We build CNC machines and need a servo motor with holding brake and absolute encoder to drive the ball screws of their feed axes, vertical ones included.
We take 6,000 a year; spares ship singly in cartons to service fitters, who change them on site.

1. Output: 1.5 kW at 3,000 r/min, 4.8 N m continuous, 348 V at the terminals. Peak 42 N m for one second. 9 N m held continuously at standstill. Rapid moves at 4,000 r/min. Our amplifier gives 400 V at most.
2. The shaft end must take 980 N across its tip and 490 N along it.
3. It bolts to our existing mount: 130 mm square flange, 110 h7 pilot, four M8 on a 145 mm circle. Our clamping couplings need a plain 24 h6 shaft, 50 mm usable, with its tip 55 mm from the flange face.
4. No wider than the flange, except for connectors on one side, which may reach 125 mm from the axis. At most 230 mm behind the flange face.
5. At most 11.5 kg, so that one fitter can lift it into place.
6. With the power off, the brake holds at least 7.5 N m and lets the shaft turn no more than 0.6° first. It releases on 24 V.
7. The encoder gives our amplifier 20 bits a turn over a 5 V serial line, and counts turns on the cabinet's battery while the machine is off.
8. Air up to 40 °C, coolant and chips: IP67 with plugs fitted, apart from the shaft passage.
9. Our cable sets stay: a four-pole size 18 plug (1-1/8-18 UNEF), a two-pole and a ten-pole small round plug.
10. A fitter can change the encoder with hand tools while the motor stays on the machine.
11. The maker has machining, grinding, gear cutting, welding, winding and assembly, and buys forgings, mouldings, sheet metal, castings of all kinds, springs, extrusions, powder-metal parts, electronics and coatings.

The designer's answer:

## What the feed axis asks of the shaft

Rated torque gives 4.8 N m × 314 rad/s = 1,507 W. The structure is sized by the 42 N m peak and the 980 N at the tip.

The front bearing's centre lies 14.5 mm behind the flange face and the rear one's 144.5 mm, so the span is 130 mm and the overhang 69.5 mm. The front bearing carries 980 × (1 + 69.5/130) = 1,504 N, the rear one 524 N. I take a 6206 and a 6204.

The 24 mm shaft is weakest at its step, 50 mm from the tip: 49 N m of bending gives 36 MPa, and 42 N m of twist 15 MPa, together 45 MPa before the notch. A notch factor of 3 makes the bending 108 MPa; C45 endures about 250 in rotation.

The front bearing locates the shaft. Forward pull goes into the bracket's shoulder. Rearward push goes through a clamp plate into four M3 screws, 490/4 = 123 N each before prying. The rear bearing floats against a wave washer that preloads both with about 130 N.

## Fitting it behind a 130 mm flange

| Choice | Taken | Alternative and why it loses |
|---|---|---|
| Drive | Rotor directly on the output shaft | A 3:1 gear cuts the motor's peak to 14 N m, but it must turn at 12,000 r/min for rapid moves, and gear play enters the axis |
| Body | Extruded frame between castings | A cast barrel 80.5 mm long with 0.5° draft changes by 0.7 mm a side, where the wall is only about 3.5 mm |
| Stator | Closed ring of 12 teeth | Separate teeth rely on the frame's squeeze, and a 0.10 mm fit in aluminium is gone at about 92 °C |
| Brake | Behind the stator | In front, its 30 mm stack pushes the stator back, and the rotor must come out to reach a worn brake |
| Encoder | Own spindle and coupling | A disc on the motor shaft needs a 0.3 mm reading gap, but length tolerances add up to about 0.65 mm |

From the flange the order is bracket 18 mm, frame 80.5, middle housing 28, rear housing 30, then the encoder, ending at 206.5 mm.

## Torque from 60 mm of iron

The stator has 120 sheets of 0.5 mm, 121.9 mm outside and 80 mm in the bore, with 12 slots for 8 poles. Over its glass band the rotor measures 78.6 mm, which leaves 0.7 mm of air. A tooth carries an estimated 16.8 T mm: 16.8/(11 × 0.96) = 1.6 T in the 11 mm teeth, and half that flux gives 1.1 T in the 8 mm yoke.

Each tooth has 58 turns of 0.8 mm wire. At an estimated 1.82 N m/A warm, rated torque takes 4.8/1.82 = 2.6 A and standstill 9/1.82 = 4.9 A; losses and saturation add 0.1 to 0.2 A. At peak the teeth saturate, and the current rises to about 26 A.

The frame is heated to 150 °C, which opens its seat by 0.37 mm, and the stator drops in on epoxy. The bond sees 42 N m/61 mm = 690 N; a 4 mm pin backs it up at 55 MPa. On the rotor the key carries 42 N m/18 mm = 2,330 N, or 17 MPa on its 46 × 3 mm flank.

## Holding a vertical slide without power

Six springs of 89 N press an armature on a lined disc, and the disc on a fixed plate. Two faces at 36.8 mm radius hold 534 × 2 × 0.0368 × 0.3 = 11.8 N m, and 8.6 N m if friction falls to 0.22.

The 29 ohm coil takes 24²/29 = 20 W and pulls an estimated 750 N against the springs' 534 N. That needs a small gap, so spacers, armature and lined disc are finished to size for 0.15 mm.

The disc slides on a splined hub. Spline and armature clearances give 0.37° + 0.10° = 0.47° of play.

## Reading position through a floating coupling

The encoder spindle runs in two preloaded bearings. A cross-slide coupling with 0.8 mm of axial room drives it. The slider's slots are 0.08 mm narrower than the lugs, so its thin bridges spring against them and take out the backlash. The glass disc, light source, photodiode array and turn-counting magnet are bought.

## Coolant out, leads through

O-rings seal the spigots at 25% squeeze and the encoder base at 23%. Flat gaskets are squeezed by 20%; solid stops set this under the encoder cover and the connector box. A lip seal closes the shaft passage.

Three 1.25 mm² phase leads run from a keyed plug on the wiring ring, through a rubber bush, to the power connector. Earth has its own screw. The brake has a plug on its magnet body. The encoder leads loop over the board, so that the cover can be lifted.

## Materials and processes at 6,000 a year

| Pieces | Material | Process and what it asks |
|---|---|---|
| Front bracket, middle and rear housings, connector box, encoder base | A380 | Die cast, then machined; draft, cored lobes on bracket and housings, 0.5 mm stock on machined faces |
| Frame | 6063-T6 | Extruded, bored; cooling grooves run lengthwise |
| Stator lamination | M400-50A | Progressive die |
| Shaft; encoder spindle | C45; stainless 303 | Turned; shaft seats ground, seal track hardened |
| Rotor cores, brake hub, magnet body, spacers, coupling hubs | Sintered steel | Pressed straight along the axis; working faces machined |
| Balance rings | Sintered stainless steel | Pressed, bored |
| Bearing plate, brake plate; armature; brake disc | DC01; S235; stainless 304 | Stamped; friction faces of plate and armature ground |
| Brake lining | Phenolic (bakelite) | Hot pressed on the disc, faced |
| Brake springs | Spring steel | Coiled |
| Tooth insulators, encoder cover; coupling slider | PBT-GF30; PPS-GF40 | Injection moulded; slider slots milled |
| Box and cover gaskets | NBR | Die cut |
| Wiring ring, encoder board | FR4 | Etched, assembled |

Bearings, seals, magnets, keys, connectors and screws are bought.

## Assembly and encoder change

1. Seat and clamp the front bearing in the bracket, press the balanced rotor through it, then fit retaining ring and lip seal.
2. Guide the wound frame over the rotor and screw it to the bracket.
3. Plug in the phase leads and fit the middle housing.
4. Fit brake hub, rear bearing and coupling hub.
5. Release the brake with 24 V, slide the rear housing on and tighten the tie screws.
6. Fit slider and encoder, set its zero to the poles, and close the cover.

To change the encoder, the fitter removes four cover screws, the signal plug and four M4 screws, then draws the base off. The new encoder's zero must be set again. This is done with the brake open, before the motor can hold a load, so a vertical slide could fall on the fitter. Before release for vertical axes, the machine must have a prop that holds the slide from before the cover comes off until the motor does. The shaft coupling must be loose while the zero is set, because a propped slide would keep the rotor from turning to its poles.

## Check against the brief

- **1.5 kW, 4.8 N m, 348 V:** to be tested; the voltage is estimated at 343 V warm. Cold, 1.93/√3 × 314 = 350 V is induced. The buyer must say whether 348 V is a limit there too; if so, the coils need fewer turns.
- **42 N m peak:** shaft, key and stator bond carry it: 3 × 45 = 135 of C45's 305 MPa, 17 of about 100, 0.03 of about 5. The current is to be tested: 26 A for a second on connector pins rated 23 A continuous.
- **9 N m at standstill:** to be tested. At lasting stall in 40 °C air the encoder board may reach 78 to 89 °C, up to 4 °C too hot for common parts rated 85 °C. All parts on it, with their plugs, are therefore rated 105 °C, and cost more.
- **4,000 r/min:** to be tested. The cold winding induces 1.93/√3 × 419 = 467 V, so the amplifier must weaken the field to stay at 400 V. The buyer must confirm that it can, and that it bears 467 × √2 = 660 V if it trips.
- **980 N and 490 N:** met in strength: shaft 108 of 250 MPa, screws about 2 × 123 N with prying, of some 2,000 N. With both loads always on at 3,000 r/min, the front bearing's life is only about 6,900 h by estimate. The buyer must give the load cycle; a larger bearing would need a wider hub in the bracket.
- **Mount and shaft end:** met; 110 h7, 145 mm circle, plain 24 h6, 50 mm usable, tip at 55 mm.
- **Size:** met; 130 mm square, 206.5 of 230 mm behind the flange, connectors to 112 of 125 mm.
- **Mass:** met at an estimated 10.3 of 11.5 kg.
- **Carton for spares:** still to be designed.
- **Brake torque:** 8.6 N m at the low friction value, for 7.5. Spring tolerance and loss in heat may together take at most 13%, and must still be worked out.
- **Brake play:** 0.47° of 0.6° at nominal sizes; to be tested on sintered splines, whose tolerances must first be set.
- **Brake release:** to be tested. After 0.05 mm of wear the pull falls to about 600 N, close to the springs' 534 N. From a 0.2 mm gap that wear may stop the release: the coil must pull harder or the gap be held closer.
- **20 bits and turn count:** to be tested.
- **IP67:** to be tested.
- **Cable sets, all on one side:** side and power plug met; the buyer must confirm that the small plugs are CM10.
- **Encoder change on the machine:** met on level axes, with the zero set afterwards; missed on vertical ones until the slide can be propped. The prop's strength, length and place on the machine have to be worked out from the slide's weight and travel, which the buyer must give. The model lacks the prop.

design.py (build123d, millimetres) builds the pieces and their assembly, and ends with product, the parts list, where each made piece names the folder of its shop programs. Part 1 of 3:

FILE: design.py
"""AC servo motor, 1.5 kW at 3000 r/min, 130 flange, with holding brake and absolute encoder.

Every piece round the motor's axis has that axis as its Z, pointing to the rear, and +X toward the connectors.
"""

import functools
from math import cos, dist, hypot, radians, sin, sqrt, tan

from build123d import *


# ---- Body section
SIDE, FLAT, CHANNEL_R, EDGE_R = 130, 86, 10, 1
BRACKET_L, FRAME_L, MIDDLE_L, REAR_L = 18, 80.5, 28, 30
GROOVE_W, GROOVE_PITCH, GROOVES, LAND_W, FIN_R = 4.2, 6, 4, 15, 0.4
GROOVE_FLOOR_D = 128.8
TIE_PCD, TIE_ANGLE, HOLD_ANGLE = 140, 30, 60
STOCK, BODY_DRAFT, FLANGE_DRAFT, CORE_DRAFT = 0.5, 0.5, 1, 2.5  # machining stock and draft of the castings
LEAD_IN = 0.5
LOBE_WALL, LOBE_FLOOR, LOBE_RIB, LOBE_DRAFT = 2, 7, (28.5, 31), 1.5  # pockets in the lobes beside the channels

FLANGE_D, LUG_T, MOUNT_PCD, MOUNT_D, SPOT_D, SPOT_DEEP = 165, 12, 145, 9, 14, 0.3
PILOT_D, PILOT_H = 110, 3
POCKET_W, POCKET_DEEP = 12.5, 7.5
RECESS_W, RECESS_DEEP = 11, 10
RIBS, RIB_T, WEB_FRONT, WEB_REAR, RIB_TOP = 8, 3.5, 2, 5.5, 17
FACE_WALL, FACE_RING_D, FACE_CORE_DEEP, FACE_PIN = 2.4, 119.6, (8.5, 13.5), (60, 47, 5)  # the flange face is cored to even walls

# ---- Spigots between the housings, sealed by O-rings of 2 mm cord
FRONT_BORE, BORE, SPIGOT_L, SPIGOT_PLAY, SPIGOT_LEAD = 121, 122, 5.5, 0.01, 0.3  # H7 / js6
CORD, GLAND_AT, GLAND_W, GLAND_DEEP, MOUTH = 2, 0.5, 2.5, 1.5, (0.55, 1)
ROOM_D, PARTITION_AT, PARTITION_T, PARTITION_HOLE = 114.6, 15.5, 2.5, 33
TIE_THREAD, TIE_DRILL = 12.5, 16

# ---- Stator: 12 slots, needle wound with 58 turns of 0.8 wire a tooth, four coils a phase, in star
STACK_AT, SHEET_T, SHEETS, SLOTS = 32, 0.5, 120, 12
STATOR_SEAT, SHRINK = 121.8, 0.1  # a bonded shrink fit: 0.10 to 0.14 tight, which lasts to 92 C; above that its epoxy carries torque and heat
STATOR_D = STATOR_SEAT + SHRINK
SEAT_RELIEF_W, SEAT_RELIEF_DEEP = 2.5, 0.3  # an undercut like DIN 509 E, so that the stack's sharp edge lies on its shoulder
STATOR_BORE, TOOTH_W, YOKE = 80, 11, 8
SLOT_BACK = STATOR_D / 2 - YOKE  # the slots' backs lie on one circle, so that the yoke is equally deep behind all of a slot
TIP_ROOT, TIP_BACK, SLOT_GAP, NEEDLE_LANE = 41.8, 40.4, 3, 2.6  # the winding needle is 2.2 wide
NOTCH_W, NOTCH_DEEP, STATOR_PIN_D, STATOR_PIN_L = 4.1, 2.4, 4, 6
LINER_T, LINER_OUT, WEDGE_T = 0.25, 3, 0.5  # liners and wedges stand out of the stack, for 3 mm of creepage to the iron
SADDLE_T, SADDLE_WALL, STUD_AT, STUD_D, STUD_L = 4, 1.5, 52, 1.5, 2.5  # a slim stud in the tooth's root, clear of the yoke
CHEEK_T, CHEEK_W, CHEEK_H, INNER_CHEEK_H = 1.5, 27.4, 12.5, 9.5
COIL_FROM, COIL_TO, WIRE_D = 43, SLOT_BACK - LINER_T, 0.8  # between these radii the coil lies tight on its liners, in six nested layers
SEPARATOR_FROM, SEPARATOR_TO, SEPARATOR_OUT = COIL_FROM, COIL_TO - 0.2, 7
COIL_END, COIL_END_HOLE, PEG, PEG_HOLE = (50.5, 7.5), 1.2, (1, 1.3), 1.8
RING_OD, RING_ID, BOARD_T = 113, 42, 1.6
PHASE_R, PHASE_ANGLE, PHASE_PITCH, PHASE_HOLE = 30.3, 135, 5.7, 1.8  # the three pins of the ring's socket
PHASE_SOCKET, PHASE_SOCKET_BACK, PHASE_GRIP = (17.6, 7, 13), 3, 7  # width, height, length; behind the pins; what the plug stands out

# ---- Rotor: 8 poles in two rows, air gap 0.7 over the band, inertia 0.0018 kg m2
POLES, ROW_OFFSET, CORE_D, CORE_BORE = 8, 7.5, 68, 36
POLE_RIB_W, POLE_RIB_H, MAGNET_T, MAGNET_EDGE, BOND, BAND_T = 1.6, 1, 5, 1.6, 0.05, 0.3
BALANCE_D, BALANCE_T, BALANCE_PCD, BALANCE_HOLE, BALANCE_HOLES = 77, 4.5, 62, 5, 12
BALANCE_BORE = CORE_BORE - 0.02  # 36 N7: the stainless rings grow more than the shaft, and stay tight on a hot rotor
ROTOR_KEY, HUB_KEY = (10, 8, 56, 5), (8, 7, 14, 4)  # DIN 6885 A: width, height, length, depth in the shaft
PRESS, JOURNAL_PRESS, SEAT_PRESS, SEAL_PRESS, BOND_PLAY = 0.04, 0.01, 0.02, 0.2, 0.02  # on the diameter: cores, journals, front bearing, lip seal, bonded seats

# ---- Shaft: end 24 h6 x 50, bearings 6206 and 6204, lip seal 30 x 45 x 7
SHAFT_D, SHAFT_OUT, SHAFT_USABLE = 24, 55, 50
FRONT_BEARING, REAR_BEARING, SMALL_BEARING, LIP_SEAL = (30, 62, 16), (20, 47, 14), (8, 16, 5), (30, 45, 7)
FRONT_BEARING_AT, SEAL_AT = 6.5, -2.5
CLAMP_ID, CLAMP_OD, CLAMP_T, CLAMP_PCD, CLAMP_NIP = 54, 79, 2.5, 70, 0.2  # the front bearing stands proud of its hub, so that a plate clamps it
SHAFT_RING, HUB_RING = (28.6, 1.5, 1.6), (23.9, 1.2, 1.3)  # DIN 471: groove, thickness, groove width
COLLAR_D, NECK_D, HUB_SEAT_D, TAIL_D, TAIL_FLAT, TAIL_NECK, TAIL_PILOT, TAIL_LEAD = 39, 30, 25, 6, 2.5, 0.5, 2, 0.6
REAR_BEARING_AT, WAVE_H, REAR_HUB_D, REAR_HOLE = 11, 1.5, 54, 36
WAVE_WASHER = (39, 45.6, 0.7)  # inside, outside, thickness; it preloads both bearings with 130 N

# ---- Brake: 24 V, 29 ohms, six springs of 89 N on a friction radius of 36.8: 11.8 N m at a coefficient of 0.3, 8.6 at 0.22
BRAKE_PCD = 112
BRAKE_SEAT, REAR_FLOOR = 23, 26.5
BRAKE_D, BRAKE_BORE, MAGNET_BODY_T, EAR_W, EAR_PLAY = 104, 56, 17, 12, 0.08
COIL_ID, COIL_OD, COIL_DEEP, BRAKE_LEAD_ANGLE, BRAKE_LEAD_D, BRAKE_LEAD_AT = 67, 83, 12.5, -30, 5, 9.5
BRAKE_FLAT, BRAKE_SOCKET, BRAKE_GRIP = 51, (7, 4.6, 9), 4  # the coil's socket is potted on a flat of the rim
AIR_GAP, ARMATURE_T, LINED_T, PLATE_T = 0.15, 4.8, 4.8, 2.9  # spacers, armature and lined disc are finished to size: the gap is 0.1 to 0.2
PLATE_D, LINING_OD, LINING_ID, DISC_D, DISC_T, ANCHORS = 108, 84, 62, 80, 2.5, (69, 6, 4)  # anchors: circle, count, size of the holes that key the lining
SPRING_PCD, SPRINGS, SPACER_D, SPACER_ANGLE, SPACER_PLAY = 94, 6, 8, 30, 0.08
SPRING_D, SPRING_WIRE, SPRING_COILS, SPRING_FREE, SPRING_POCKET, SPRING_POCKET_DEEP = 7, 1.2, 6, 17.6, 7.5, 12.5
# The rear bearing passes through the disc's spline. Spline and spacers leave the braked shaft 0.47 degrees of play
SPLINE_TEETH, SPLINE_ROOT, SPLINE_TIP, SPLINE_PLAY, SPLINE_LEAD = 24, 48, 53, 0.07, 3
BRAKE_HUB_AT, BRAKE_HUB_L = 117.5, 16

# ---- Encoder
BASE_SIDE, BASE_CORNER_D, BASE_T, PRY_W, PRY_DEEP = 85, 108, 13.7, 4, 2
FOOT_T, CUP_D, COVER_L, CUP_R, COVER_DRAFT = 7.5, 82.6, 35.5, 1, 1
COVER_PCD, COVER_ANGLE = 94, 52
COVER_STOP_PCD, COVER_STOP_D = 102, 3
LABEL_FROM, LABEL_TO, LABEL_ANGLE, LABEL_T = 11, 33, 36, 0.1
COVER_WALL, TRAY_WALL, TRAY_BOSS_D, TRAY_FLOOR, BASE_PCD, BASE_PILOT_L = 2.6, 3.2, 8, 4, 66, 3
BASE_RING, BASE_CORD, BASE_GLAND_W, BASE_GLAND_DEEP = 76, 1.5, 2.1, 1.15
TOWER_D, TOWER_H, COUPLING_ROOM, COUPLING_ROOM_L, LIP_D, SMALL_BEARING_AT, PRELOAD_H = 25, 26.5, 21, 14, 14, 15.5, 1
POST_PCD, POST_ANGLE, POST_D, ENCODER_BOARD_D = 50, 60, 6.5, 58
DOWEL_PCD, DOWEL_POST_D, DOWEL, DOWEL_DEEP, DOWEL_HOLE = 51, 5.5, (2, 6), 4, 2.1  # two pins locate the reading board
TRACK_R, READ_ANGLE, LED_BOSS_D, LED_BOSS_H, LED_AT, LED_SLOT_W, LED_SLOT_AT = 16.5, 120, 10, 26, 22.6, 2.5, 16
CODE_DISC, DISC_SEAT, SPINDLE_FLANGE, TURN_MAGNET = (12, 40, 1), 29.5, (22, 2), (6, 3)
CENTRING_PLAY = 0.3  # room in which the code disc is pushed until its tracks run true within 0.002
ARRAY, GRATING, READ_GAP, FILMS = (5, 5, 1.7), (4, 4, 0.5), 0.3, 0.1  # films: solder and adhesive under array, grating and disc
POST_H = DISC_SEAT + CODE_DISC[2] + READ_GAP + GRATING[2] + ARRAY[2] + FILMS
COUPLING_D, COUPLING_HUB_L, LUG_W, LUG_H, LUG_GAP, LUG_LEAD = 18, 5, 6, 3.4, 9, 0.8
# The slider's wide, deep slots leave four thin bridges, which spring and keep the flanks on the short lugs, so that the encoder has no backlash
SLIDER_ID, SLIDER_L, SLIDER_PLAY, SLIDER_BRIDGE, SLIDER_GRIP, SLIDER_LEAD = 6.6, 6.6, 0.4, 1, 0.08, 0.5  # 6 N on a flank
SOCKET_AT, LED_SOCKET_AT = (19, 0), (-9, 21)  # on the encoder board

# ---- Connectors: CE05-2A18-10PD (the sealed MS3102 18-10) for power, CM10 for brake and encoder
POWER_FLANGE, POWER_PITCH, POWER_FLANGE_T, POWER_SHELL, POWER_PIN_PCD = 35, 27, 3.2, 28.6, 11  # its shell is threaded 1-1/8-18 UNEF
SMALL_FLANGE, SMALL_PITCH, SMALL_FLANGE_T, SMALL_HOLE, SMALL_WINDOW = 21, 15.5, 2.5, 11.5, (17, 8)
PAD_X, PAD_W, BOX_AT, LEAD_HOLE_AT, LEAD_HOLE_D, EARTH_AT = 64.4, 40, 14, 9, 10, 20
BOX_SIDE, BOX_H, BOX_FOOT, BOX_FOOT_H, BOX_FLOOR, BOX_BORE, BOX_WINDOW, BOX_SCREW_Y = 38, 27, (27, 37), 2, 5, 30.6, (20.6, 11), 10.5
BRAKE_PAD_X, BRAKE_PAD_W, BRAKE_PLUG_Y, BRAKE_PLUG_AT = 65, 22, -30, 18.5
TURRET_X, TURRET_SIDE, TURRET_AT = 48, 23, 18.5
GASKET_T, GASKET_SET = 1, 0.8  # NBR of 50 Shore A, free and squeezed
LEAD_BUSH, BRAKE_SLEEVE = (8.4, LEAD_HOLE_D - 0.05, 8.3), (3.8, BRAKE_LEAD_D - 0.05, 8.8)  # inside, outside, length
LOCK_WASHER, CAPTIVE_WASHER = (5.1, 8.8, 1.6), (3.1, 6, 1.3)
SEAL_WASHER, STOP_WASHER, TOOTHED_WASHER, INNER_SPACER = (5.7, 9, 1), (4.3, 9, GASKET_SET), (4.3, 8, 0.8), (8.05, 10, PRELOAD_H)

# ---- Stations along the axis, from the flange face
FRAME_AT = BRACKET_L
MIDDLE_AT = FRAME_AT + FRAME_L
REAR_AT = MIDDLE_AT + MIDDLE_L
BASE_AT = REAR_AT + REAR_L
COVER_AT = BASE_AT + BASE_T + GASKET_SET
STACK_L = SHEETS * SHEET_T
STACK_END = STACK_AT + STACK_L
ROW_L = STACK_L / 2
RING_AT = STACK_END + CHEEK_H
POLE_FACE = REAR_AT + BRAKE_SEAT - MAGNET_BODY_T
ARMATURE_AT = POLE_FACE - AIR_GAP - ARMATURE_T
LINING_AT = ARMATURE_AT - LINED_T
LINING_T = (LINED_T - DISC_T) / 2
SPACER_L = AIR_GAP + ARMATURE_T + LINED_T
PLATE_AT = POLE_FACE - SPACER_L - PLATE_T
SPRING_FITTED = SPRING_POCKET_DEEP + AIR_GAP
JOURNAL_AT = REAR_AT + REAR_BEARING_AT
TAIL_AT = JOURNAL_AT + REAR_BEARING[2] + LEAD_IN
COUPLING_AT = TAIL_AT + TAIL_NECK
SHAFT_END = COUPLING_AT + COUPLING_HUB_L + TAIL_PILOT  # its tip keeps the slider on the axis
SLIDER_AT = COUPLING_AT + COUPLING_HUB_L + SLIDER_PLAY
SPINDLE_AT = SLIDER_AT + SLIDER_L + SLIDER_PLAY
REAR_INSET = MIDDLE_L * tan(radians(BODY_DRAFT))

# ---- Metric screws: pitch, clearance hole
PITCH = {2.5: 0.45, 3: 0.5, 4: 0.7, 5: 0.8}
CLEAR = {2.5: 2.7, 3: 3.4, 4: 4.5, 5: 5.5}

UP = (Align.CENTER, Align.CENTER, Align.MIN)
DOWN = (Align.CENTER, Align.CENTER, Align.MAX)
REARWARD, FORWARD, INWARD = (0, 0, 1), (0, 0, -1), (-1, 0, 0)


def polar(r, angle):
    return r * cos(radians(angle)), r * sin(radians(angle))


def circle_of(d, count, start=0):
    return [polar(d / 2, start + k * 360 / count) for k in range(count)]


def square_of(pitch):
    return circle_of(pitch * sqrt(2), 4, 45)


def at_height(spots, z):
    return [(x, y, z) for x, y in spots]


TIES = circle_of(TIE_PCD, 4, TIE_ANGLE)
HOLDS = circle_of(TIE_PCD, 2, HOLD_ANGLE)
LOBES = [quarter + a for quarter in range(0, 360, 90) for a in (TIE_ANGLE, HOLD_ANGLE)]
MOUNTS = circle_of(MOUNT_PCD, 4, 45)
BRAKE_SCREWS = circle_of(BRAKE_PCD, 4)
BASE_SCREWS = circle_of(BASE_PCD, 4, 45)
COVER_SCREWS = circle_of(COVER_PCD, 4, COVER_ANGLE)
COVER_STOPS = circle_of(COVER_STOP_PCD, 4, COVER_ANGLE)
POSTS = circle_of(POST_PCD, 3, POST_ANGLE)
SPRING_SEATS = circle_of(SPRING_PCD, SPRINGS)
SPACERS = circle_of(SPRING_PCD, 3, SPACER_ANGLE)
BOX_SCREWS = [(0, BOX_SCREW_Y), (0, -BOX_SCREW_Y)]
BRAKE_PLUG_SCREWS = [(BRAKE_PAD_X, BRAKE_PLUG_Y + y, BRAKE_PLUG_AT + z) for y, z in square_of(SMALL_PITCH)]
TURRET_SCREWS = [(TURRET_X, y, TURRET_AT + z) for y, z in square_of(SMALL_PITCH)]
CLAMP_SCREWS = circle_of(CLAMP_PCD, 4, 180 / RIBS)
DOWELS = circle_of(DOWEL_PCD, 2, 90)
PHASE_PINS = [polar(PHASE_R + k * PHASE_PITCH, PHASE_ANGLE) for k in (1, 0, -1)]
PEG_R = SLOT_BACK + CHEEK_T / 2


# ======================================================================== features


def half_section(points):
    """A closed outline of (radius, z) for revolving; a third number rounds that corner."""
    with BuildSketch(Plane.XZ) as section:
        with BuildLine():
            Polyline(*(p[:2] for p in points), close=True)
        make_face()
        for r, z, radius in (p for p in points if len(p) > 2):
            fillet(section.vertices().sort_by_distance((r, z, 0))[0], radius)
    return section.sketch


def drafted(sketch, z0, z1, angle, radius=0):
    """A body on the sketch that narrows from z0 to z1, where its edge may be rounded."""
    with BuildPart() as body:
        extrude(sketch, abs(z1 - z0), dir=REARWARD)
        draft(body.faces().filter_by(Plane.XY, reverse=True), Plane.XY, angle)
        if radius:
            fillet(body.faces().sort_by(Axis.Z)[-1].edges(), radius)
    return Pos(0, 0, z0) * (body.part if z1 > z0 else body.part.mirror(Plane.XY))


def rounded_rect(w, h, r, x=0, y=0):
    with BuildSketch() as outline:
        with Locations((x, y)):
            RectangleRounded(w, h, r)
    return outline.sketch


def core_pins(spots, d, z0, z1, angle=1.5):
    """Cored holes that narrow from z0 to z1."""
    with Locations(*(Plane((x, y, z0), z_dir=(0, 0, z1 - z0)) for x, y in spots)):
        Cone(d / 2, d / 2 - abs(z1 - z0) * tan(radians(angle)), abs(z1 - z0), align=UP, mode=Mode.SUBTRACT)


def drill(spots, way, d, depth, point=False):
    """Holes from the spots along way; a blind one may end in the 140 degree point."""
    with Locations(*(Plane(spot, z_dir=way) for spot in spots)):
        Cylinder(d / 2, depth, align=UP, mode=Mode.SUBTRACT)
        if point:
            with Locations((0, 0, depth)):
                Cone(d / 2, 0, d / 2 * tan(radians(20)), align=UP, mode=Mode.SUBTRACT)


def tap(spots, way, size, thread, depth):
    drill(spots, way, size - PITCH[size], depth, point=True)
    drill(spots, way, size, thread)


def washer(inside, outside, t, edge=0):
    with BuildPart() as ring:
        Cylinder(outside / 2, t, align=UP)
        Hole(inside / 2)
        if edge:
            chamfer(ring.edges().filter_by(GeomType.CIRCLE), edge)
    return ring.part


def body_outline(inset=0):
    """The section of the housings: a square with a bolt channel in each corner."""
    side, flat = SIDE - 2 * inset, FLAT - 2 * inset
    with BuildSketch() as outline:
        Rectangle(side, flat)
        Rectangle(flat, side)
        fillet([v for v in outline.vertices() if hypot(v.X, v.Y) < SIDE / 2], CHANNEL_R + inset)
        fillet([v for v in outline.vertices() if max(abs(v.X), abs(v.Y)) > side / 2 - 0.01], EDGE_R)
    return outline.sketch


def lobe_pocket(inside, span, corner, z0, z1, inset=0):
    """The pocket in the lobe at 30 degrees, outside a diameter and between two values of y."""
    with BuildSketch() as pocket:
        add(body_outline(inset + LOBE_WALL))
        Polygon((SIDE / 3, span[0]), (SIDE, span[0]), (SIDE, span[1]), (SIDE / 3, span[1]), align=None, mode=Mode.INTERSECT)
        Circle(inside / 2, mode=Mode.SUBTRACT)
        offset(amount=-corner)
        offset(amount=corner)
    return drafted(pocket.sketch, z0, z1, LOBE_DRAFT, 0.8)


def in_lobes(pocket, angles):
    """Copies of that pocket in the lobes at these angles."""
    return [Rot(0, 0, a - TIE_ANGLE) * pocket if a % 90 == TIE_ANGLE else Rot(0, 0, a + TIE_ANGLE) * pocket.mirror(Plane.XZ) for a in angles]


def clipped_square(side, d, radius):
    with BuildSketch() as outline:
        Rectangle(side, side)
        Circle(d / 2, mode=Mode.INTERSECT)
        fillet(outline.vertices(), radius)
    return outline.sketch


def sector(r0, r1, corner, bosses=()):
    """The pocket between two ribs, about +Y; bosses (radius, side, diameter) stand into it."""
    half = 180 / RIBS
    apex = RIB_T / 2 / sin(radians(half))
    with BuildSketch() as pocket:
        Circle(r1)
        Circle(r0, mode=Mode.SUBTRACT)
        reach = 2 * r1 * tan(radians(half))
        Polygon((0, apex), (reach, apex + 2 * r1), (-reach, apex + 2 * r1), align=None, mode=Mode.INTERSECT)
        for r, side, d in bosses:
            with Locations(Location(polar(r, 90 + side * half), 90 + side * 90)):
                Circle(d / 2, mode=Mode.SUBTRACT)
        fillet(pocket.vertices(), corner)
    return pocket.sketch


def open_pocket(width, spot):
    """A screw's pocket, round at the screw and open to the nearest side."""
    x, y = spot
    angle = (0 if x > 0 else 180) if abs(x) > abs(y) else (90 if y > 0 else 270)
    with BuildSketch() as pocket:
        with Locations(Location(spot, angle)):
            with Locations((width / 2, 0)):
                SlotCenterToCenter(width, width)
    return pocket.sketch


def spigot(bore, face, way):
    """The turned contour of a spigot, from its end to the face that it stands on."""
    r, end = (bore - SPIGOT_PLAY) / 2, face + way * SPIGOT_L
    return [(ROOM_D / 2 - 3, end), (r - SPIGOT_LEAD, end), (r, end - way * SPIGOT_LEAD), (r, face), (FLANGE_D / 2, face)]


def gland(bore, face, way):
    """The O-ring groove of a spigot: its root radius and its two flanks."""
    return bore / 2 - GLAND_DEEP, *sorted((face + way * GLAND_AT, face + way * (GLAND_AT + GLAND_W)))


def turn_away(contour, way):
    """Cuts off all that lies beyond a contour, seen along way."""
    far = way * (max(way * z for _, z in contour) + 2 * STOCK)
    revolve(half_section([*contour, (contour[-1][0], far), (contour[0][0], far)]), Axis.Z, mode=Mode.SUBTRACT)


def bore_out(contour):
    """Cuts out all that lies between a contour and the axis."""
    revolve(half_section([*contour, (0, contour[-1][1]), (0, contour[0][1])]), Axis.Z, mode=Mode.SUBTRACT)


def groove(r0, r1, z0, z1):
    revolve(half_section([(r0, z0), (r1, z0), (r1, z1), (r0, z1)]), Axis.Z, mode=Mode.SUBTRACT)


def turn_spigot(bore, face, way):
    turn_away(spigot(bore, face, way), way)
    root, z0, z1 = gland(bore, face, way)
    groove(root, bore / 2, z0, z1)


def mouth(d, z, way):
    """The lead-in of a bore that an O-ring enters at z, going along way."""
    return [(d / 2 + MOUTH[0], z), (d / 2, z + MOUTH[1] * way)]


def tail_flat(z0, z1):
    """The flat that drives a coupling hub."""
    with Locations((TAIL_FLAT, 0, z0)):
        Box(TAIL_D, TAIL_D, z1 - z0, align=(Align.MIN, Align.CENTER, Align.MIN), mode=Mode.SUBTRACT)


# ======================================================================== housings

BEARING_END = FRONT_BEARING_AT + FRONT_BEARING[2]
HUB_END = BEARING_END - CLAMP_NIP
SEAL_END = SEAL_AT + LIP_SEAL[2]
FRONT_SEAT_D = FRONT_BEARING[1] - SEAT_PRESS
BRACKET_BEARING_BORE = [(CLAMP_OD / 2 + 1, HUB_END), (FRONT_SEAT_D / 2 + LEAD_IN, HUB_END), (FRONT_SEAT_D / 2, HUB_END - LEAD_IN), (FRONT_SEAT_D / 2, FRONT_BEARING_AT),
                        (27, FRONT_BEARING_AT), (26.5, FRONT_BEARING_AT - 0.5), (21, FRONT_BEARING_AT - 0.5), (21, SEAL_END - 1)]
BRACKET_SEAL_BORE = [(LIP_SEAL[1] / 2 + 0.4, -PILOT_H), (LIP_SEAL[1] / 2, 1 - PILOT_H), (LIP_SEAL[1] / 2, SEAL_END), (20, SEAL_END)]
BRACKET_FACE = [(20, -PILOT_H), (PILOT_D / 2 - LEAD_IN, -PILOT_H), (PILOT_D / 2, LEAD_IN - PILOT_H), (PILOT_D / 2, 0), (FLANGE_D / 2 + 1, 0)]
CLAMP_BOSS_D, CLAMP_THREAD, CLAMP_DRILL = 7, 6.5, 8.5
BRACKET_PARTING = WEB_REAR - 0.5


def front_pockets():
    pockets = [drafted(open_pocket(POCKET_W + 0.6, spot), -STOCK, POCKET_DEEP, CORE_DRAFT, 0.8) for spot in TIES]
    with BuildSketch() as corner:
        with Locations((MOUNTS[0][0] - 1.5, SIDE / 2 - FACE_WALL)):
            Rectangle(20, 32, align=(Align.MAX, Align.MAX))
        Circle(FACE_RING_D / 2, mode=Mode.SUBTRACT)
        with Locations(MOUNTS[0]):
            Circle(MOUNT_D / 2 + FACE_WALL, mode=Mode.SUBTRACT)
        fillet(corner.vertices(), 1.6)
        with Locations(FACE_PIN[:2]):
            Circle(FACE_PIN[2] / 2)
    cores = [drafted(face, -STOCK, FACE_CORE_DEEP[0], CORE_DRAFT, 0.8) for face in corner.faces()]
    side = lobe_pocket(FACE_RING_D, (0, LOBE_RIB[0] - FACE_WALL), 1.8, -STOCK, FACE_CORE_DEEP[1], 0.4)
    return pockets + [Rot(0, 0, quarter) * core for core in cores for quarter in range(0, 360, 90)] + in_lobes(side, LOBES)


@functools.cache
def front_bracket_casting():
    nose, top, hub = -PILOT_H - STOCK, BRACKET_L + SPIGOT_L + STOCK, HUB_END + STOCK
    channel = rounded_rect(40, 40, CHANNEL_R, FLAT / 2 + 19.4, FLAT / 2 + 19.4)
    with BuildPart() as casting:
        add(drafted(clipped_square(SIDE, FLANGE_D, 2), -STOCK, BRACKET_L + STOCK, FLANGE_DRAFT))
        with PolarLocations(0, 4):
            add(drafted(channel, BRACKET_L + STOCK, LUG_T, CORE_DRAFT, 1), mode=Mode.SUBTRACT)
        add(front_pockets(), mode=Mode.SUBTRACT)
        # pilot, seal boss, spigot and bearing hub
        revolve(half_section([(0, nose), (26.5, nose), (27, -STOCK, 0.8), (51.5, -STOCK, 0.8), (52, nose), (PILOT_D / 2 + STOCK - 0.1, nose), (PILOT_D / 2 + STOCK + 0.1, -STOCK, 0.6),
                              (PILOT_D / 2 + 2, -STOCK), (PILOT_D / 2 + 2, BRACKET_L), (FRONT_BORE / 2 + 1.4, BRACKET_L), (FRONT_BORE / 2 + 1.4, BRACKET_L + STOCK),
                              (FRONT_BORE / 2 + STOCK + 0.1, BRACKET_L + STOCK, 0.6), (FRONT_BORE / 2 + STOCK - 0.1, top), (0, top)]), Axis.Z)
        # ribbed on both sides of its web
        with PolarLocations(0, RIBS):
            add(drafted(sector(28.5, 50.4, 3), -STOCK, WEB_FRONT, 5, 1.5), mode=Mode.SUBTRACT)
        for side in (1, -1):
            with PolarLocations(0, 4, (1 - side) * 180 / RIBS):
                add(drafted(sector(35.4, ROOM_D / 2, 2.5, [(CLAMP_PCD / 2, side, CLAMP_BOSS_D)]), top, WEB_REAR, CORE_DRAFT, 1.5), mode=Mode.SUBTRACT)
        # the ribs are cut down to clear the winding
        revolve(half_section([(0, top), (0, hub), (39.2, hub), (39.6, RIB_TOP, 1.5), (56.7, RIB_TOP, 1.5), (57, top)]), Axis.Z, mode=Mode.SUBTRACT)
        bore_out([(22.2, nose), (21.8, SEAL_END - STOCK), (20.6, SEAL_END - STOCK), (20.5, BRACKET_PARTING), (20.6, FRONT_BEARING_AT + 0.3),
                  (30.2, FRONT_BEARING_AT + 0.3, 0.6), (30.75, hub)])
        core_pins(MOUNTS, MOUNT_D - 0.6, LUG_T, -STOCK)
        add(in_lobes(lobe_pocket(FRONT_BORE + 3, (LOBE_RIB[1], FLAT / 2), 1.8, BRACKET_L + STOCK, LUG_T, 0.6), LOBES), mode=Mode.SUBTRACT)
        drill(at_height(MOUNTS, BRACKET_L), FORWARD, SPOT_D, BRACKET_L - LUG_T + SPOT_DEEP)  # seats of the mounting bolts
    return casting.part


def make_front_bracket():
    with BuildPart() as bracket:
        add(front_bracket_casting())
        turn_away(BRACKET_FACE, -1)
        turn_spigot(FRONT_BORE, BRACKET_L, 1)
        bore_out([(BRACKET_BEARING_BORE[0][0], HUB_END + 2 * STOCK), *BRACKET_BEARING_BORE])
        bore_out(BRACKET_SEAL_BORE)
        tap(at_height(CLAMP_SCREWS, HUB_END), FORWARD, 3, CLAMP_THREAD, CLAMP_DRILL)
        drill(at_height(MOUNTS, LUG_T), FORWARD, MOUNT_D, LUG_T)
        drill(at_height(TIES, BRACKET_L), FORWARD, CLEAR[5], BRACKET_L - POCKET_DEEP)
    return bracket.part


def make_bearing_plate():
    with BuildPart() as plate:
        add(washer(CLAMP_ID, CLAMP_OD, CLAMP_T))
        with Locations(*CLAMP_SCREWS):
            Hole(CLEAR[3] / 2)
    return plate.part


FRAME_RAW_BORE = FRONT_BORE - 1.5
FRAME_BORE = [*mouth(BORE, FRAME_L, -1), (BORE / 2, FRAME_L - SPIGOT_L - 0.3), (STATOR_SEAT / 2, STACK_END - FRAME_AT + 0.2), (STATOR_SEAT / 2, STACK_AT - FRAME_AT),
              (FRONT_BORE / 2, STACK_AT - FRAME_AT), *mouth(FRONT_BORE, 0, 1)[::-1]]
SEAT_RELIEF = [(STATOR_SEAT / 2 + out, STACK_AT - FRAME_AT + z) for out, z in ((0, SEAT_RELIEF_W), (SEAT_RELIEF_DEEP, SEAT_RELIEF_W / 2), (SEAT_RELIEF_DEEP, 0))]
STATOR_PIN_AT = STACK_AT + STACK_L / 2


def frame_section():
    """The extruded section: eight cooling grooves a side, their floors on one circle."""
    with BuildSketch() as grooves:
        with PolarLocations(0, 4):
            with Locations(*((SIDE / 2, side * (LAND_W / 2 + GROOVE_W / 2 + k * GROOVE_PITCH)) for side in (1, -1) for k in range(GROOVES))):
                Rectangle(20, GROOVE_W)
        Circle(GROOVE_FLOOR_D / 2, mode=Mode.SUBTRACT)
    with BuildSketch() as section:
        add(body_outline())
        add(grooves.sketch, mode=Mode.SUBTRACT)
        fillet([v for v in section.vertices() if max(abs(v.X), abs(v.Y)) > SIDE / 2 - 0.01 and LAND_W / 2 + 1 < min(abs(v.X), abs(v.Y)) < TIE_PCD / 4], FIN_R)
        Circle(FRAME_RAW_BORE / 2, mode=Mode.SUBTRACT)
    return section.sketch


def make_frame():
    with BuildPart() as frame:
        extrude(frame_section(), FRAME_L, dir=REARWARD)
        bore_out(FRAME_BORE)
        bore_out(SEAT_RELIEF)
        tap(at_height(TIES, 0), REARWARD, 5, TIE_THREAD, TIE_DRILL)
        tap(at_height(TIES + HOLDS, FRAME_L), FORWARD, 5, TIE_THREAD, TIE_DRILL)
        drill([(SIDE / 2, 0, STATOR_PIN_AT - FRAME_AT)], INWARD, STATOR_PIN_D + BOND_PLAY, 6)
    return frame.part


MIDDLE_PARTING = PARTITION_AT + PARTITION_T / 2
MIDDLE_PAD_SCREWS = [(PAD_X, y, BOX_AT) for _, y in BOX_SCREWS] + [(PAD_X, 0, EARTH_AT)]
PAD_THREAD, PAD_DRILL, LEAD_HOLE_DEEP = 11.5, 13, 9


def middle_pockets():
    """Those that open to the front lie beyond the frame's grooves."""
    return (in_lobes(lobe_pocket(BORE + 2, (LOBE_RIB[1], FLAT / 2), 2.5, -STOCK, MIDDLE_L - LOBE_FLOOR), LOBES),
            in_lobes(lobe_pocket(BORE + 1.6, (0, LOBE_RIB[0]), 2.1, MIDDLE_L + STOCK, LOBE_FLOOR + 1), LOBES))


@functools.cache
def middle_housing_casting():
    z0, z1, r = -STOCK, MIDDLE_L + STOCK, BORE / 2 + STOCK
    front, rear, wall = z0 - SPIGOT_L, z1 + SPIGOT_L, PARTITION_AT + PARTITION_T
    with BuildPart() as casting:
        add(drafted(body_outline(), z0, z1, BODY_DRAFT))
        # two spigots, and a partition that keeps brake dust from the winding
        revolve(half_section([(0, front), (r - 0.1, front), (r + 0.1, z0), (r + 0.1, z1), (r - 0.1, rear), (0, rear)]), Axis.Z)
        bore_out([(ROOM_D / 2 + 0.4, front), (ROOM_D / 2 - 0.2, PARTITION_AT, 1), (PARTITION_HOLE / 2 + 0.1, PARTITION_AT), (PARTITION_HOLE / 2, MIDDLE_PARTING),
                  (PARTITION_HOLE / 2 + 0.1, wall), (ROOM_D / 2 - 0.2, wall, 1), (ROOM_D / 2 + 0.3, rear)])
        for pockets in middle_pockets():
            add(pockets, mode=Mode.SUBTRACT)
    return casting.part


def make_middle_housing():
    with BuildPart() as housing:
        add(middle_housing_casting())
        turn_spigot(BORE, 0, -1)
        turn_spigot(BORE, MIDDLE_L, 1)
        drill(at_height(TIES + HOLDS, 0), REARWARD, CLEAR[5], MIDDLE_L)
        with Locations((PAD_X + 1, 0, BOX_AT)):  # seat of the connector box
            Box(2, PAD_W, MIDDLE_L + 2, mode=Mode.SUBTRACT)
        drill([(PAD_X, 0, LEAD_HOLE_AT)], INWARD, LEAD_HOLE_D, LEAD_HOLE_DEEP, point=True)
        tap(MIDDLE_PAD_SCREWS, INWARD, 4, PAD_THREAD, PAD_DRILL)
    return housing.part


REAR_HUB_AT = REAR_BEARING_AT - 1
TIE_LEAD = (5.9, 5)  # cored lead of the tie screws' holes
WAVE_SEAT = REAR_BEARING_AT + REAR_BEARING[2] + WAVE_H
REAR_BORE = [*mouth(BORE, 0, 1), (BORE / 2, BRAKE_SEAT), (BRAKE_PCD / 2 - 8, BRAKE_SEAT)]
REAR_BEARING_BORE = [(REAR_BEARING[1] / 2 + LEAD_IN, REAR_HUB_AT), (REAR_BEARING[1] / 2, REAR_HUB_AT + LEAD_IN), (REAR_BEARING[1] / 2, WAVE_SEAT), (REAR_HOLE / 2, WAVE_SEAT), (REAR_HOLE / 2, REAR_L + STOCK)]
BRAKE_PLUG_THREAD, BRAKE_PLUG_DRILL, BRAKE_WINDOW_X = 5.5, 6.3, 45


def hold_recesses():
    """The pockets that clear the heads of the middle housing's two screws; they open to side and channel."""
    x, y = HOLDS[0]
    reach = 3 * RECESS_W
    pocket = drafted(rounded_rect(reach, reach, RECESS_W / 2, x - RECESS_W / 2 - 0.4 + reach / 2, y - RECESS_W / 2 - 0.4 + reach / 2), -STOCK, RECESS_DEEP, CORE_DRAFT, 0.8)
    return [pocket, Rot(0, 0, 180) * pocket]


def rear_lobe(z0, z1):
    return lobe_pocket(BORE + 2 * LOBE_WALL, (0, FLAT / 2), 2.5, z0, z1, REAR_INSET)


def rear_pockets():
    """Those that open to the front; the last stops short of the brake connector."""
    return in_lobes(rear_lobe(-STOCK, REAR_L - LOBE_FLOOR), [*LOBES[::2], LOBES[3]]) + in_lobes(rear_lobe(-STOCK, LOBE_FLOOR), LOBES[-1:])


def connector_window(x, y, z, depth):  # between a small connector's four screws
    with BuildSketch() as window:
        Rectangle(*SMALL_WINDOW)
        Rectangle(*SMALL_WINDOW[::-1])
        fillet(window.vertices(), 2)
    return Plane((x, y, z), x_dir=FORWARD, z_dir=(1, 0, 0)) * drafted(window.sketch, 0, -depth, 2)


def brake_window():
    return connector_window(BRAKE_PAD_X + 1, BRAKE_PLUG_Y, BRAKE_PLUG_AT, BRAKE_PAD_X + 1 - BRAKE_WINDOW_X)


@functools.cache
def rear_housing_casting():
    z0, z1, seat = -STOCK, REAR_L + STOCK, BRAKE_SEAT - STOCK
    with BuildPart() as casting:
        add(drafted(body_outline(REAR_INSET), z0, z1, BODY_DRAFT))
        add(drafted(rounded_rect(12, BRAKE_PAD_W + 1, 1.5, BRAKE_PAD_X + 0.6 - 6, BRAKE_PLUG_Y), z0, z1, BODY_DRAFT))  # pad of the brake connector
        add(hold_recesses(), mode=Mode.SUBTRACT)
        # room for the brake round the bearing's hub, with a ribbed floor
        bore_out([(BORE / 2 - 0.25, z0), (BORE / 2 - 0.85, seat), (BRAKE_PCD / 2 - 6, seat), (BRAKE_PCD / 2 - 7, BRAKE_SEAT + 0.3),
                  (REAR_HUB_D / 2 + 0.5, BRAKE_SEAT + 0.3, 0.55), (REAR_HUB_D / 2, REAR_HUB_AT), (REAR_BEARING[1] / 2 - 0.25, REAR_HUB_AT),
                  (REAR_BEARING[1] / 2 - 0.8, WAVE_SEAT - STOCK, 0.6), (REAR_HOLE / 2 - 0.3, WAVE_SEAT - STOCK), (REAR_HOLE / 2 - 0.7, z1)])
        for side in (1, -1):
            pocket = sector(29.5, 59, 2, [(BRAKE_PCD / 2, side, 11), (BASE_PCD / 2, -side, 10)])
            with PolarLocations(0, 4, -side * 180 / RIBS):
                add(drafted(pocket, seat, REAR_FLOOR, 5, 1), mode=Mode.SUBTRACT)
        add(rear_pockets(), mode=Mode.SUBTRACT)
        add(in_lobes(rear_lobe(z1, RECESS_DEEP + 3), LOBES[1::4]), mode=Mode.SUBTRACT)  # two lobes are cored from the rear face
        add(brake_window(), mode=Mode.SUBTRACT)
        core_pins(TIES, TIE_LEAD[0], z0, TIE_LEAD[1])
        core_pins(BRAKE_SCREWS, CLEAR[5] - 0.6, seat, z1, 2.5)
    return casting.part


def make_rear_housing():
    with BuildPart() as housing:
        add(rear_housing_casting())
        turn_away([(0, 0), (FLANGE_D / 2, 0)], -1)
        turn_away([(0, REAR_L), (FLANGE_D / 2, REAR_L)], 1)
        revolve(half_section([*REAR_BORE, (REAR_BORE[-1][0], 0)]), Axis.Z, mode=Mode.SUBTRACT)
        bore_out(REAR_BEARING_BORE)
        drill(at_height(TIES + BRAKE_SCREWS, REAR_L), FORWARD, CLEAR[5], REAR_L - BRAKE_SEAT)
        drill(at_height(TIES, 0), REARWARD, CLEAR[5], REAR_L)
        drill(at_height(BASE_SCREWS, REAR_L), FORWARD, 4, REAR_L - BRAKE_SEAT)  # M4
        with Locations((BRAKE_PAD_X + 1, BRAKE_PLUG_Y, REAR_L / 2)):
            Box(2, BRAKE_PAD_W + 4, REAR_L + 2, mode=Mode.SUBTRACT)
        tap(BRAKE_PLUG_SCREWS, INWARD, 3, BRAKE_PLUG_THREAD, BRAKE_PLUG_DRILL)
    return housing.part


BOX_THREAD, BOX_DRILL = 7.5, 10


@functools.cache
def connector_box_casting():
    with BuildPart() as casting:
        add(drafted(rounded_rect(BOX_SIDE, BOX_SIDE, 4), BOX_FOOT_H, BOX_H + STOCK, 1))
        add(drafted(rounded_rect(*BOX_FOOT, 3), BOX_FOOT_H, -STOCK, 3))
        bore_out([(BOX_BORE / 2 + 0.5, BOX_H + STOCK), (BOX_BORE / 2 - 0.3, BOX_FLOOR, 0.8), (1, BOX_FLOOR)])
        add(drafted(rounded_rect(BOX_WINDOW[0] + 0.6, BOX_WINDOW[1] + 0.6, 3), BOX_FLOOR, -STOCK, 3), mode=Mode.SUBTRACT)
        core_pins(BOX_SCREWS, CLEAR[4] + 0.5, BOX_FLOOR, -STOCK, 3)
    return casting.part


def make_connector_box():
    with BuildPart() as box:
        add(connector_box_casting())
        split(bisect_by=Plane.XY)
        split(bisect_by=Plane.XY.offset(BOX_H), keep=Keep.BOTTOM)
        tap(at_height(square_of(POWER_PITCH), BOX_H), FORWARD, 3, BOX_THREAD, BOX_DRILL)
    return box.part


def box_gasket_window():
    """It also takes the two washers that the box is drawn down on."""
    with BuildSketch() as window:
        RectangleRounded(*BOX_WINDOW, 3)
        SlotCenterToCenter(2 * BOX_SCREW_Y, STOP_WASHER[1] + 0.2, rotation=90)
    return window.sketch


def make_box_gasket():
    with BuildPart() as gasket:
        with BuildSketch():
            RectangleRounded(*BOX_FOOT, 3)
            add(box_gasket_window(), mode=Mode.SUBTRACT)
        extrude(amount=GASKET_T)
    return gasket.part


# ======================================================================== encoder

BASE_FACE = [(COUPLING_ROOM / 2 - 1, -BASE_PILOT_L), (REAR_HOLE / 2 - 0.02 - LEAD_IN, -BASE_PILOT_L), (REAR_HOLE / 2 - 0.02, LEAD_IN - BASE_PILOT_L), (REAR_HOLE / 2 - 0.02, 0), (BASE_CORNER_D / 2 + 1, 0)]
SMALL_SEAT_R = (SMALL_BEARING[1] + BOND_PLAY) / 2  # the bearings are bonded under their preload
BASE_BORE = [(SMALL_SEAT_R + 0.3, TOWER_H), (SMALL_SEAT_R, TOWER_H - 0.3), (SMALL_SEAT_R, SMALL_BEARING_AT), (LIP_D / 2, SMALL_BEARING_AT), (LIP_D / 2, COUPLING_ROOM_L - 1)]
READ_SPOT = polar(TRACK_R, READ_ANGLE)
LED_SEAT_D, LED_SLOT_FROM, LED_SLOT_END = 5.5, TRACK_R - 1.2, TRACK_R + LED_BOSS_D / 2 + 2
COVER_THREAD, COVER_DRILL, POST_THREAD, POST_DRILL, DOWEL_DRILL = 8, 10.5, 5.5, 7.5, DOWEL_DEEP + 0.6


def foot_outline(inset=0):
    return clipped_square(BASE_SIDE - 2 * inset, BASE_CORNER_D - 2 * inset, 2)


def base_outline():
    with BuildSketch() as outline:
        add(foot_outline())
        with PolarLocations(BASE_CORNER_D / 2, 4, 45):
            RectangleRounded(2 * PRY_DEEP, PRY_W - 0.4, 0.8, mode=Mode.SUBTRACT)
    return outline.sketch

def tray_outline():
    """The room in base, gasket and cover: an even wall, with a boss at each screw."""
    with BuildSketch() as outline:
        add(clipped_square(BASE_SIDE - 2 * TRAY_WALL, BASE_CORNER_D - 2 * (PRY_DEEP + TRAY_WALL), 2))
        with Locations(*COVER_SCREWS):
            Circle(TRAY_BOSS_D / 2, mode=Mode.SUBTRACT)
        fillet([v for v in outline.vertices() if abs(min(dist((v.X, v.Y), screw) for screw in COVER_SCREWS) - TRAY_BOSS_D / 2) < 0.01], 1.5)
    return outline.sketch


def post(d, height):
    """A cast post with a fillet at its foot."""
    foot = d / 2 + height * tan(radians(1.5))
    with BuildPart() as body:
        revolve(half_section([(0, -0.5), (foot + 1, -0.5), (foot + 1, 0), (foot, 0, 0.8), (d / 2, height), (0, height)]), Axis.Z)
    return body.part


@functools.cache
def encoder_base_casting():
    z0, z1, nose = -STOCK, BASE_T + STOCK, -BASE_PILOT_L - STOCK
    with BuildPart() as casting:
        add(drafted(base_outline(), z0, z1, 1))
        # a tray round the spindle's tower, with the board's posts and the LED's boss
        add(drafted(tray_outline(), z1, TRAY_FLOOR, CORE_DRAFT, 0.8), mode=Mode.SUBTRACT)
        revolve(half_section([(0, nose), (REAR_HOLE / 2 + STOCK - 0.1, nose), (REAR_HOLE / 2 + STOCK + 0.1, z0, 0.6), (REAR_HOLE / 2 + 2, z0), (REAR_HOLE / 2 + 2, TRAY_FLOOR),
                              (TOWER_D / 2 + 1.2, TRAY_FLOOR, 1), (TOWER_D / 2 - 0.5, TOWER_H), (0, TOWER_H)]), Axis.Z)
        with Locations(*at_height(POSTS, TRAY_FLOOR)):
            add(post(POST_D, POST_H + STOCK - TRAY_FLOOR))
        with Locations(*at_height(DOWELS, TRAY_FLOOR)):
            add(post(DOWEL_POST_D, POST_H + STOCK - TRAY_FLOOR))
        with PolarLocations(TRACK_R - LED_BOSS_D / 2, 1, READ_ANGLE):
            add(drafted(rounded_rect(2 * LED_BOSS_D, LED_BOSS_D, 3), TRAY_FLOOR, LED_BOSS_H, 1.5))
        bore_out([(COUPLING_ROOM / 2 + 0.3, nose), (COUPLING_ROOM / 2 - 0.5, COUPLING_ROOM_L, 0.8), (LIP_D / 2 - 0.5, COUPLING_ROOM_L), (LIP_D / 2 - 0.3, SMALL_BEARING_AT + STOCK),
                  (SMALL_BEARING[1] / 2 - 0.8, SMALL_BEARING_AT + STOCK), (SMALL_BEARING[1] / 2 - 0.25, TOWER_H)])
    return casting.part


def make_encoder_base():
    with BuildPart() as base:
        add(encoder_base_casting())
        turn_away(BASE_FACE, -1)
        groove(BASE_RING / 2 - 0.3, BASE_RING / 2 - 0.3 + BASE_GLAND_W, 0, BASE_GLAND_DEEP)
        turn_away([(BASE_SIDE / 2 - 2 * TRAY_WALL, BASE_T), (BASE_CORNER_D / 2 + 1, BASE_T)], 1)
        turn_away([(POST_PCD / 2 - 5, POST_H), (POST_PCD / 2 + 5, POST_H)], 1)
        bore_out(BASE_BORE)
        drill(at_height(BASE_SCREWS, 0), REARWARD, CLEAR[4], TRAY_FLOOR)
        tap(at_height(COVER_SCREWS, BASE_T), FORWARD, 3, COVER_THREAD, COVER_DRILL)
        tap(at_height(POSTS, POST_H), FORWARD, 2.5, POST_THREAD, POST_DRILL)
        drill(at_height(DOWELS, POST_H), FORWARD, DOWEL[0] - 0.1, DOWEL_DRILL, point=True)
        drill(at_height(DOWELS, POST_H), FORWARD, DOWEL[0], DOWEL_DEEP)
        drill([(*READ_SPOT, LED_AT)], REARWARD, LED_SEAT_D, LED_BOSS_H - LED_AT)
        with BuildSketch(Plane.XY.offset(LED_SLOT_AT)):
            SlotCenterPoint(polar((LED_SLOT_FROM + LED_SLOT_END) / 2, READ_ANGLE), polar(LED_SLOT_END, READ_ANGLE), LED_SLOT_W)
        extrude(amount=LED_BOSS_H, mode=Mode.SUBTRACT)
    return base.part


def cover_gasket_outline():
    """It seals inside the screws; each slot takes a screw and a stop of the cover."""
    with BuildSketch() as outline:
        add(foot_outline(0.3))
        with PolarLocations(COVER_PCD / 2 + 5, 4, COVER_ANGLE):
            SlotCenterToCenter(10, CLEAR[3], mode=Mode.SUBTRACT)
    return outline.sketch


def make_cover_gasket():
    with BuildPart() as gasket:
        with BuildSketch():
            add(cover_gasket_outline())
            add(tray_outline(), mode=Mode.SUBTRACT)
        extrude(amount=GASKET_T)
    return gasket.part


TURRET = Plane((TURRET_X, 0, TURRET_AT), x_dir=(0, 0, -1), z_dir=(1, 0, 0))
TURRET_L, TURRET_PILOT, TURRET_PILOT_DEEP = 11, 2.4, 7.2


def cup_radius(z):
    return CUP_D / 2 - (z - FOOT_T) * tan(radians(COVER_DRAFT))


def cover_room():
    top = COVER_L - COVER_WALL
    with BuildPart() as room:
        add(drafted(tray_outline(), 0, FOOT_T - COVER_WALL, COVER_DRAFT))
        revolve(half_section([(0, 0), (cup_radius(0) - COVER_WALL, 0), (cup_radius(top) - COVER_WALL, top, 1.5), (0, top)]), Axis.Z)
    return room.part


def make_encoder_cover():
    with BuildPart() as cover:
        add(drafted(foot_outline(), 0, FOOT_T, COVER_DRAFT, 0.6))
        revolve(half_section([(0, FOOT_T), (cup_radius(FOOT_T), FOOT_T), (cup_radius(COVER_L), COVER_L, CUP_R), (0, COVER_L)]), Axis.Z)
        add(TURRET * drafted(rounded_rect(TURRET_SIDE + 0.4, TURRET_SIDE + 0.4, 3), -TURRET_L, 0, 1))  # seat of the connector
        add(cover_room(), mode=Mode.SUBTRACT)
        add(connector_window(TURRET_X, 0, TURRET_AT, TURRET_L + 1), mode=Mode.SUBTRACT)
        drill(TURRET_SCREWS, INWARD, TURRET_PILOT, TURRET_PILOT_DEEP)
        core_pins(COVER_SCREWS, CLEAR[3] + 0.2, 0, FOOT_T, 0.75)
        with Locations(*COVER_STOPS):  # they set the gasket's squeeze
            Cone(COVER_STOP_D / 2 - 0.05, COVER_STOP_D / 2, GASKET_SET, align=DOWN)
    return cover.part


def make_label():
    """The rating label, without its print."""
    with BuildPart() as label:
        r0, r1 = cup_radius(LABEL_FROM), cup_radius(LABEL_TO)
        revolve(half_section([(r0, LABEL_FROM), (r0 + LABEL_T, LABEL_FROM), (r1 + LABEL_T, LABEL_TO), (r1, LABEL_TO)]), Axis.Z, LABEL_ANGLE)
    return label.part


SPINDLE_SEAT = BASE_AT + DISC_SEAT - SPINDLE_AT
SPINDLE_L = SPINDLE_SEAT + CODE_DISC[2]
SPINDLE_SHOULDER = BASE_AT + TOWER_H - SPINDLE_AT
SPINDLE_R, SPINDLE_STEP = (SMALL_BEARING[0] - BOND_PLAY) / 2, COUPLING_HUB_L + TAIL_NECK
SPINDLE_SHANK = [(TAIL_D / 2 - 0.3, 0), (TAIL_D / 2, 0.3), (TAIL_D / 2, SPINDLE_STEP), (SPINDLE_R - 0.3, SPINDLE_STEP), (SPINDLE_R, SPINDLE_STEP + 0.3),
                 (SPINDLE_R, SPINDLE_SHOULDER), (5, SPINDLE_SHOULDER), (5, SPINDLE_SEAT - SPINDLE_FLANGE[1]), (SPINDLE_FLANGE[0] / 2, SPINDLE_SEAT - SPINDLE_FLANGE[1]), (SPINDLE_FLANGE[0] / 2, SPINDLE_SEAT)]
DISC_PILOT_R = (CODE_DISC[0] - CENTRING_PLAY) / 2
SPINDLE_HEAD = [(DISC_PILOT_R, SPINDLE_SEAT), (DISC_PILOT_R, SPINDLE_L - 0.3), (DISC_PILOT_R - 0.3, SPINDLE_L)]
MAGNET_POCKET = (TURN_MAGNET[0] + 0.1, 2.5)


def make_encoder_spindle():
    with BuildPart() as spindle:
        revolve(half_section([(0, 0), *SPINDLE_SHANK, *SPINDLE_HEAD, (0, SPINDLE_L)]), Axis.Z)
        drill([(0, 0, SPINDLE_L)], FORWARD, *MAGNET_POCKET)
        tail_flat(0, COUPLING_HUB_L)
    return spindle.part


def coupling_bore():
    with BuildSketch() as bore:
        Circle(TAIL_D / 2 + BOND)
        with Locations((TAIL_FLAT + BOND, 0)):
            Rectangle(TAIL_D, TAIL_D, align=(Align.MIN, Align.CENTER), mode=Mode.SUBTRACT)
    return bore.sketch


def coupling_lugs(width=LUG_W):
    with BuildSketch() as lugs:
        Circle(COUPLING_D / 2)
        Rectangle(COUPLING_D, width, mode=Mode.INTERSECT)
        Rectangle(LUG_GAP, COUPLING_D, mode=Mode.SUBTRACT)
    return lugs.sketch


def make_coupling_hub():
    with BuildPart() as hub:
        Cylinder(COUPLING_D / 2, COUPLING_HUB_L, align=UP)
        extrude(coupling_lugs(), COUPLING_HUB_L + LUG_H, dir=REARWARD)
        chamfer(hub.edges().group_by(Axis.Z)[-1].filter_by(Axis.X), LUG_LEAD)
        extrude(coupling_bore(), COUPLING_HUB_L, dir=REARWARD, mode=Mode.SUBTRACT)
    return hub.part


SLIDER_TURN = 45  # of its slots, so that the gate and the weld line lie between the bridges
SLIDER_ROOT_R, FLANK_DEEP, FLANK_STOCK, FLANK_DRAFT = 0.5, 5, 0.1, 3


def slider_slot(milled=True):
    """The slot that opens to the front: moulded with its lead-in and draft, and milled to size where the lugs bear."""
    half, deep = (LUG_W - SLIDER_GRIP) / 2 - FLANK_STOCK, SLIDER_L - SLIDER_BRIDGE
    lead = SLIDER_LEAD + FLANK_STOCK
    flank = [(half + lead, 0), (half, lead), (half - (deep - lead) * tan(radians(FLANK_DRAFT)), deep)]
    with BuildPart() as slot:
        with BuildSketch(Plane.YZ.rotated((0, 0, SLIDER_TURN))) as section:
            Polygon(*flank, *((-y, z) for y, z in flank[::-1]), align=None)
            fillet(section.vertices().group_by(Axis.Y)[-1], SLIDER_ROOT_R)
            if milled:
                with Locations((0, FLANK_DEEP)):
                    RectangleRounded(LUG_W - SLIDER_GRIP, FLANK_DEEP + 1, SLIDER_ROOT_R, align=(Align.CENTER, Align.MAX))
        extrude(amount=COUPLING_D / 2 + 1, both=True)
    return slot.part


def make_coupling_slider(milled=True):
    inside, outside, lean = SLIDER_ID / 2, COUPLING_D / 2, 0.1
    with BuildPart() as slider:
        revolve(half_section([(inside, 0), (outside, 0), (outside, SLIDER_BRIDGE), (outside - lean, SLIDER_L), (inside + lean, SLIDER_L), (inside, SLIDER_BRIDGE)]), Axis.Z)
        slot = slider_slot(milled)
        add([slot, Pos(0, 0, SLIDER_L) * Rot(180, 0, 0) * slot], mode=Mode.SUBTRACT)
    return slider.part


def make_encoder_board():
    with BuildPart() as board:
        Cylinder(ENCODER_BOARD_D / 2, BOARD_T, align=UP)
        with Locations(*POSTS):
            Hole(CLEAR[2.5] / 2)
        with Locations(*DOWELS):
            Hole(DOWEL_HOLE / 2)
    return board.part


def block(length, width, height):
    with BuildPart() as body:
        Box(length, width, height, align=UP)
    return body.part


def make_led():  # a TO-46 can whose lens gives a parallel beam over the grating's windows
    with BuildPart() as led:
        revolve(half_section([(0, 0), (2.7, 0), (2.7, 0.4), (2.35, 0.4), (2.35, 4.4), (2.1, 4.4), (2.1, 6.2, 1.7), (0, 6.2)]), Axis.Z)
        with GridLocations(2.5, 0, 2, 1):
            Box(0.5, 0.5, 4, align=DOWN)
    return led.part


def make_turn_magnet():
    with BuildPart() as magnet:
        Cylinder(TURN_MAGNET[0] / 2, TURN_MAGNET[1], align=UP)
        chamfer(magnet.edges().filter_by(GeomType.CIRCLE), 0.15)
    return magnet.part


def make_board_socket(ways):  # top entry, pins at 1 mm
    with BuildPart() as socket:
        Box(2.9, ways + 2, 4.25, align=UP)
        with Locations((0, 0, 1.2)):
            Box(1.9, ways + 0.8, 4, align=UP, mode=Mode.SUBTRACT)
    return socket.part


def make_board_plug(ways):
    with BuildPart() as plug:
        Box(1.92, ways + 0.82, 3.05, align=UP)
        with Locations((0, 0, 3.05)):
            Box(2.8, ways + 2, 2, align=UP)
    return plug.part


def plug_nose(size, grow=0):
    """What enters a power socket along Y; one corner is cut, so that it fits one way round."""
    width, height, length = size
    with BuildPart() as nose:
        with Locations((0, 0, height / 2)):
            Box(width - 1.6 + grow, length - 3, height - 1.6 + grow, align=(Align.CENTER, Align.MIN, Align.CENTER))
        chamfer(nose.edges().filter_by(Axis.Y).group_by(Axis.Z)[-1].sort_by(Axis.X)[-1], 1)
    return nose.part


def make_power_socket(size):  # it lies on z = 0, with its mouth at y = 0
    width, height, length = size
    with BuildPart() as socket:
        Box(width, length, height, align=(Align.CENTER, Align.MIN, Align.MIN))
        add(plug_nose(size), mode=Mode.SUBTRACT)
    return socket.part


def make_power_plug(size, grip):
    width, height, _ = size
    with BuildPart() as plug:
        add(plug_nose(size, 0.02))
        with Locations((0, 0, height / 2)):
            Box(width - 0.6, grip, height - 0.6, align=(Align.CENTER, Align.MAX, Align.CENTER))
    return plug.part


# ======================================================================== stator


def slot_side(inset=0):
    """The corners of one side of a slot that lies about +X: its back, the root of the tooth's tip, and the mouth."""
    half = radians(180 / SLOTS)

    def beside(u, v):
        return u * cos(half) + v * sin(half), u * sin(half) - v * cos(half)

    tip = (TIP_BACK * sin(half) - SLOT_GAP / 2) / cos(half)
    return [beside(SLOT_BACK - inset, TOOTH_W / 2 + inset), beside(TIP_ROOT + inset, TOOTH_W / 2 + inset), beside(TIP_BACK + inset, tip + inset * tan(half))]


def both_sides(points):
    return [*points, *((x, -y) for x, y in points[::-1])]
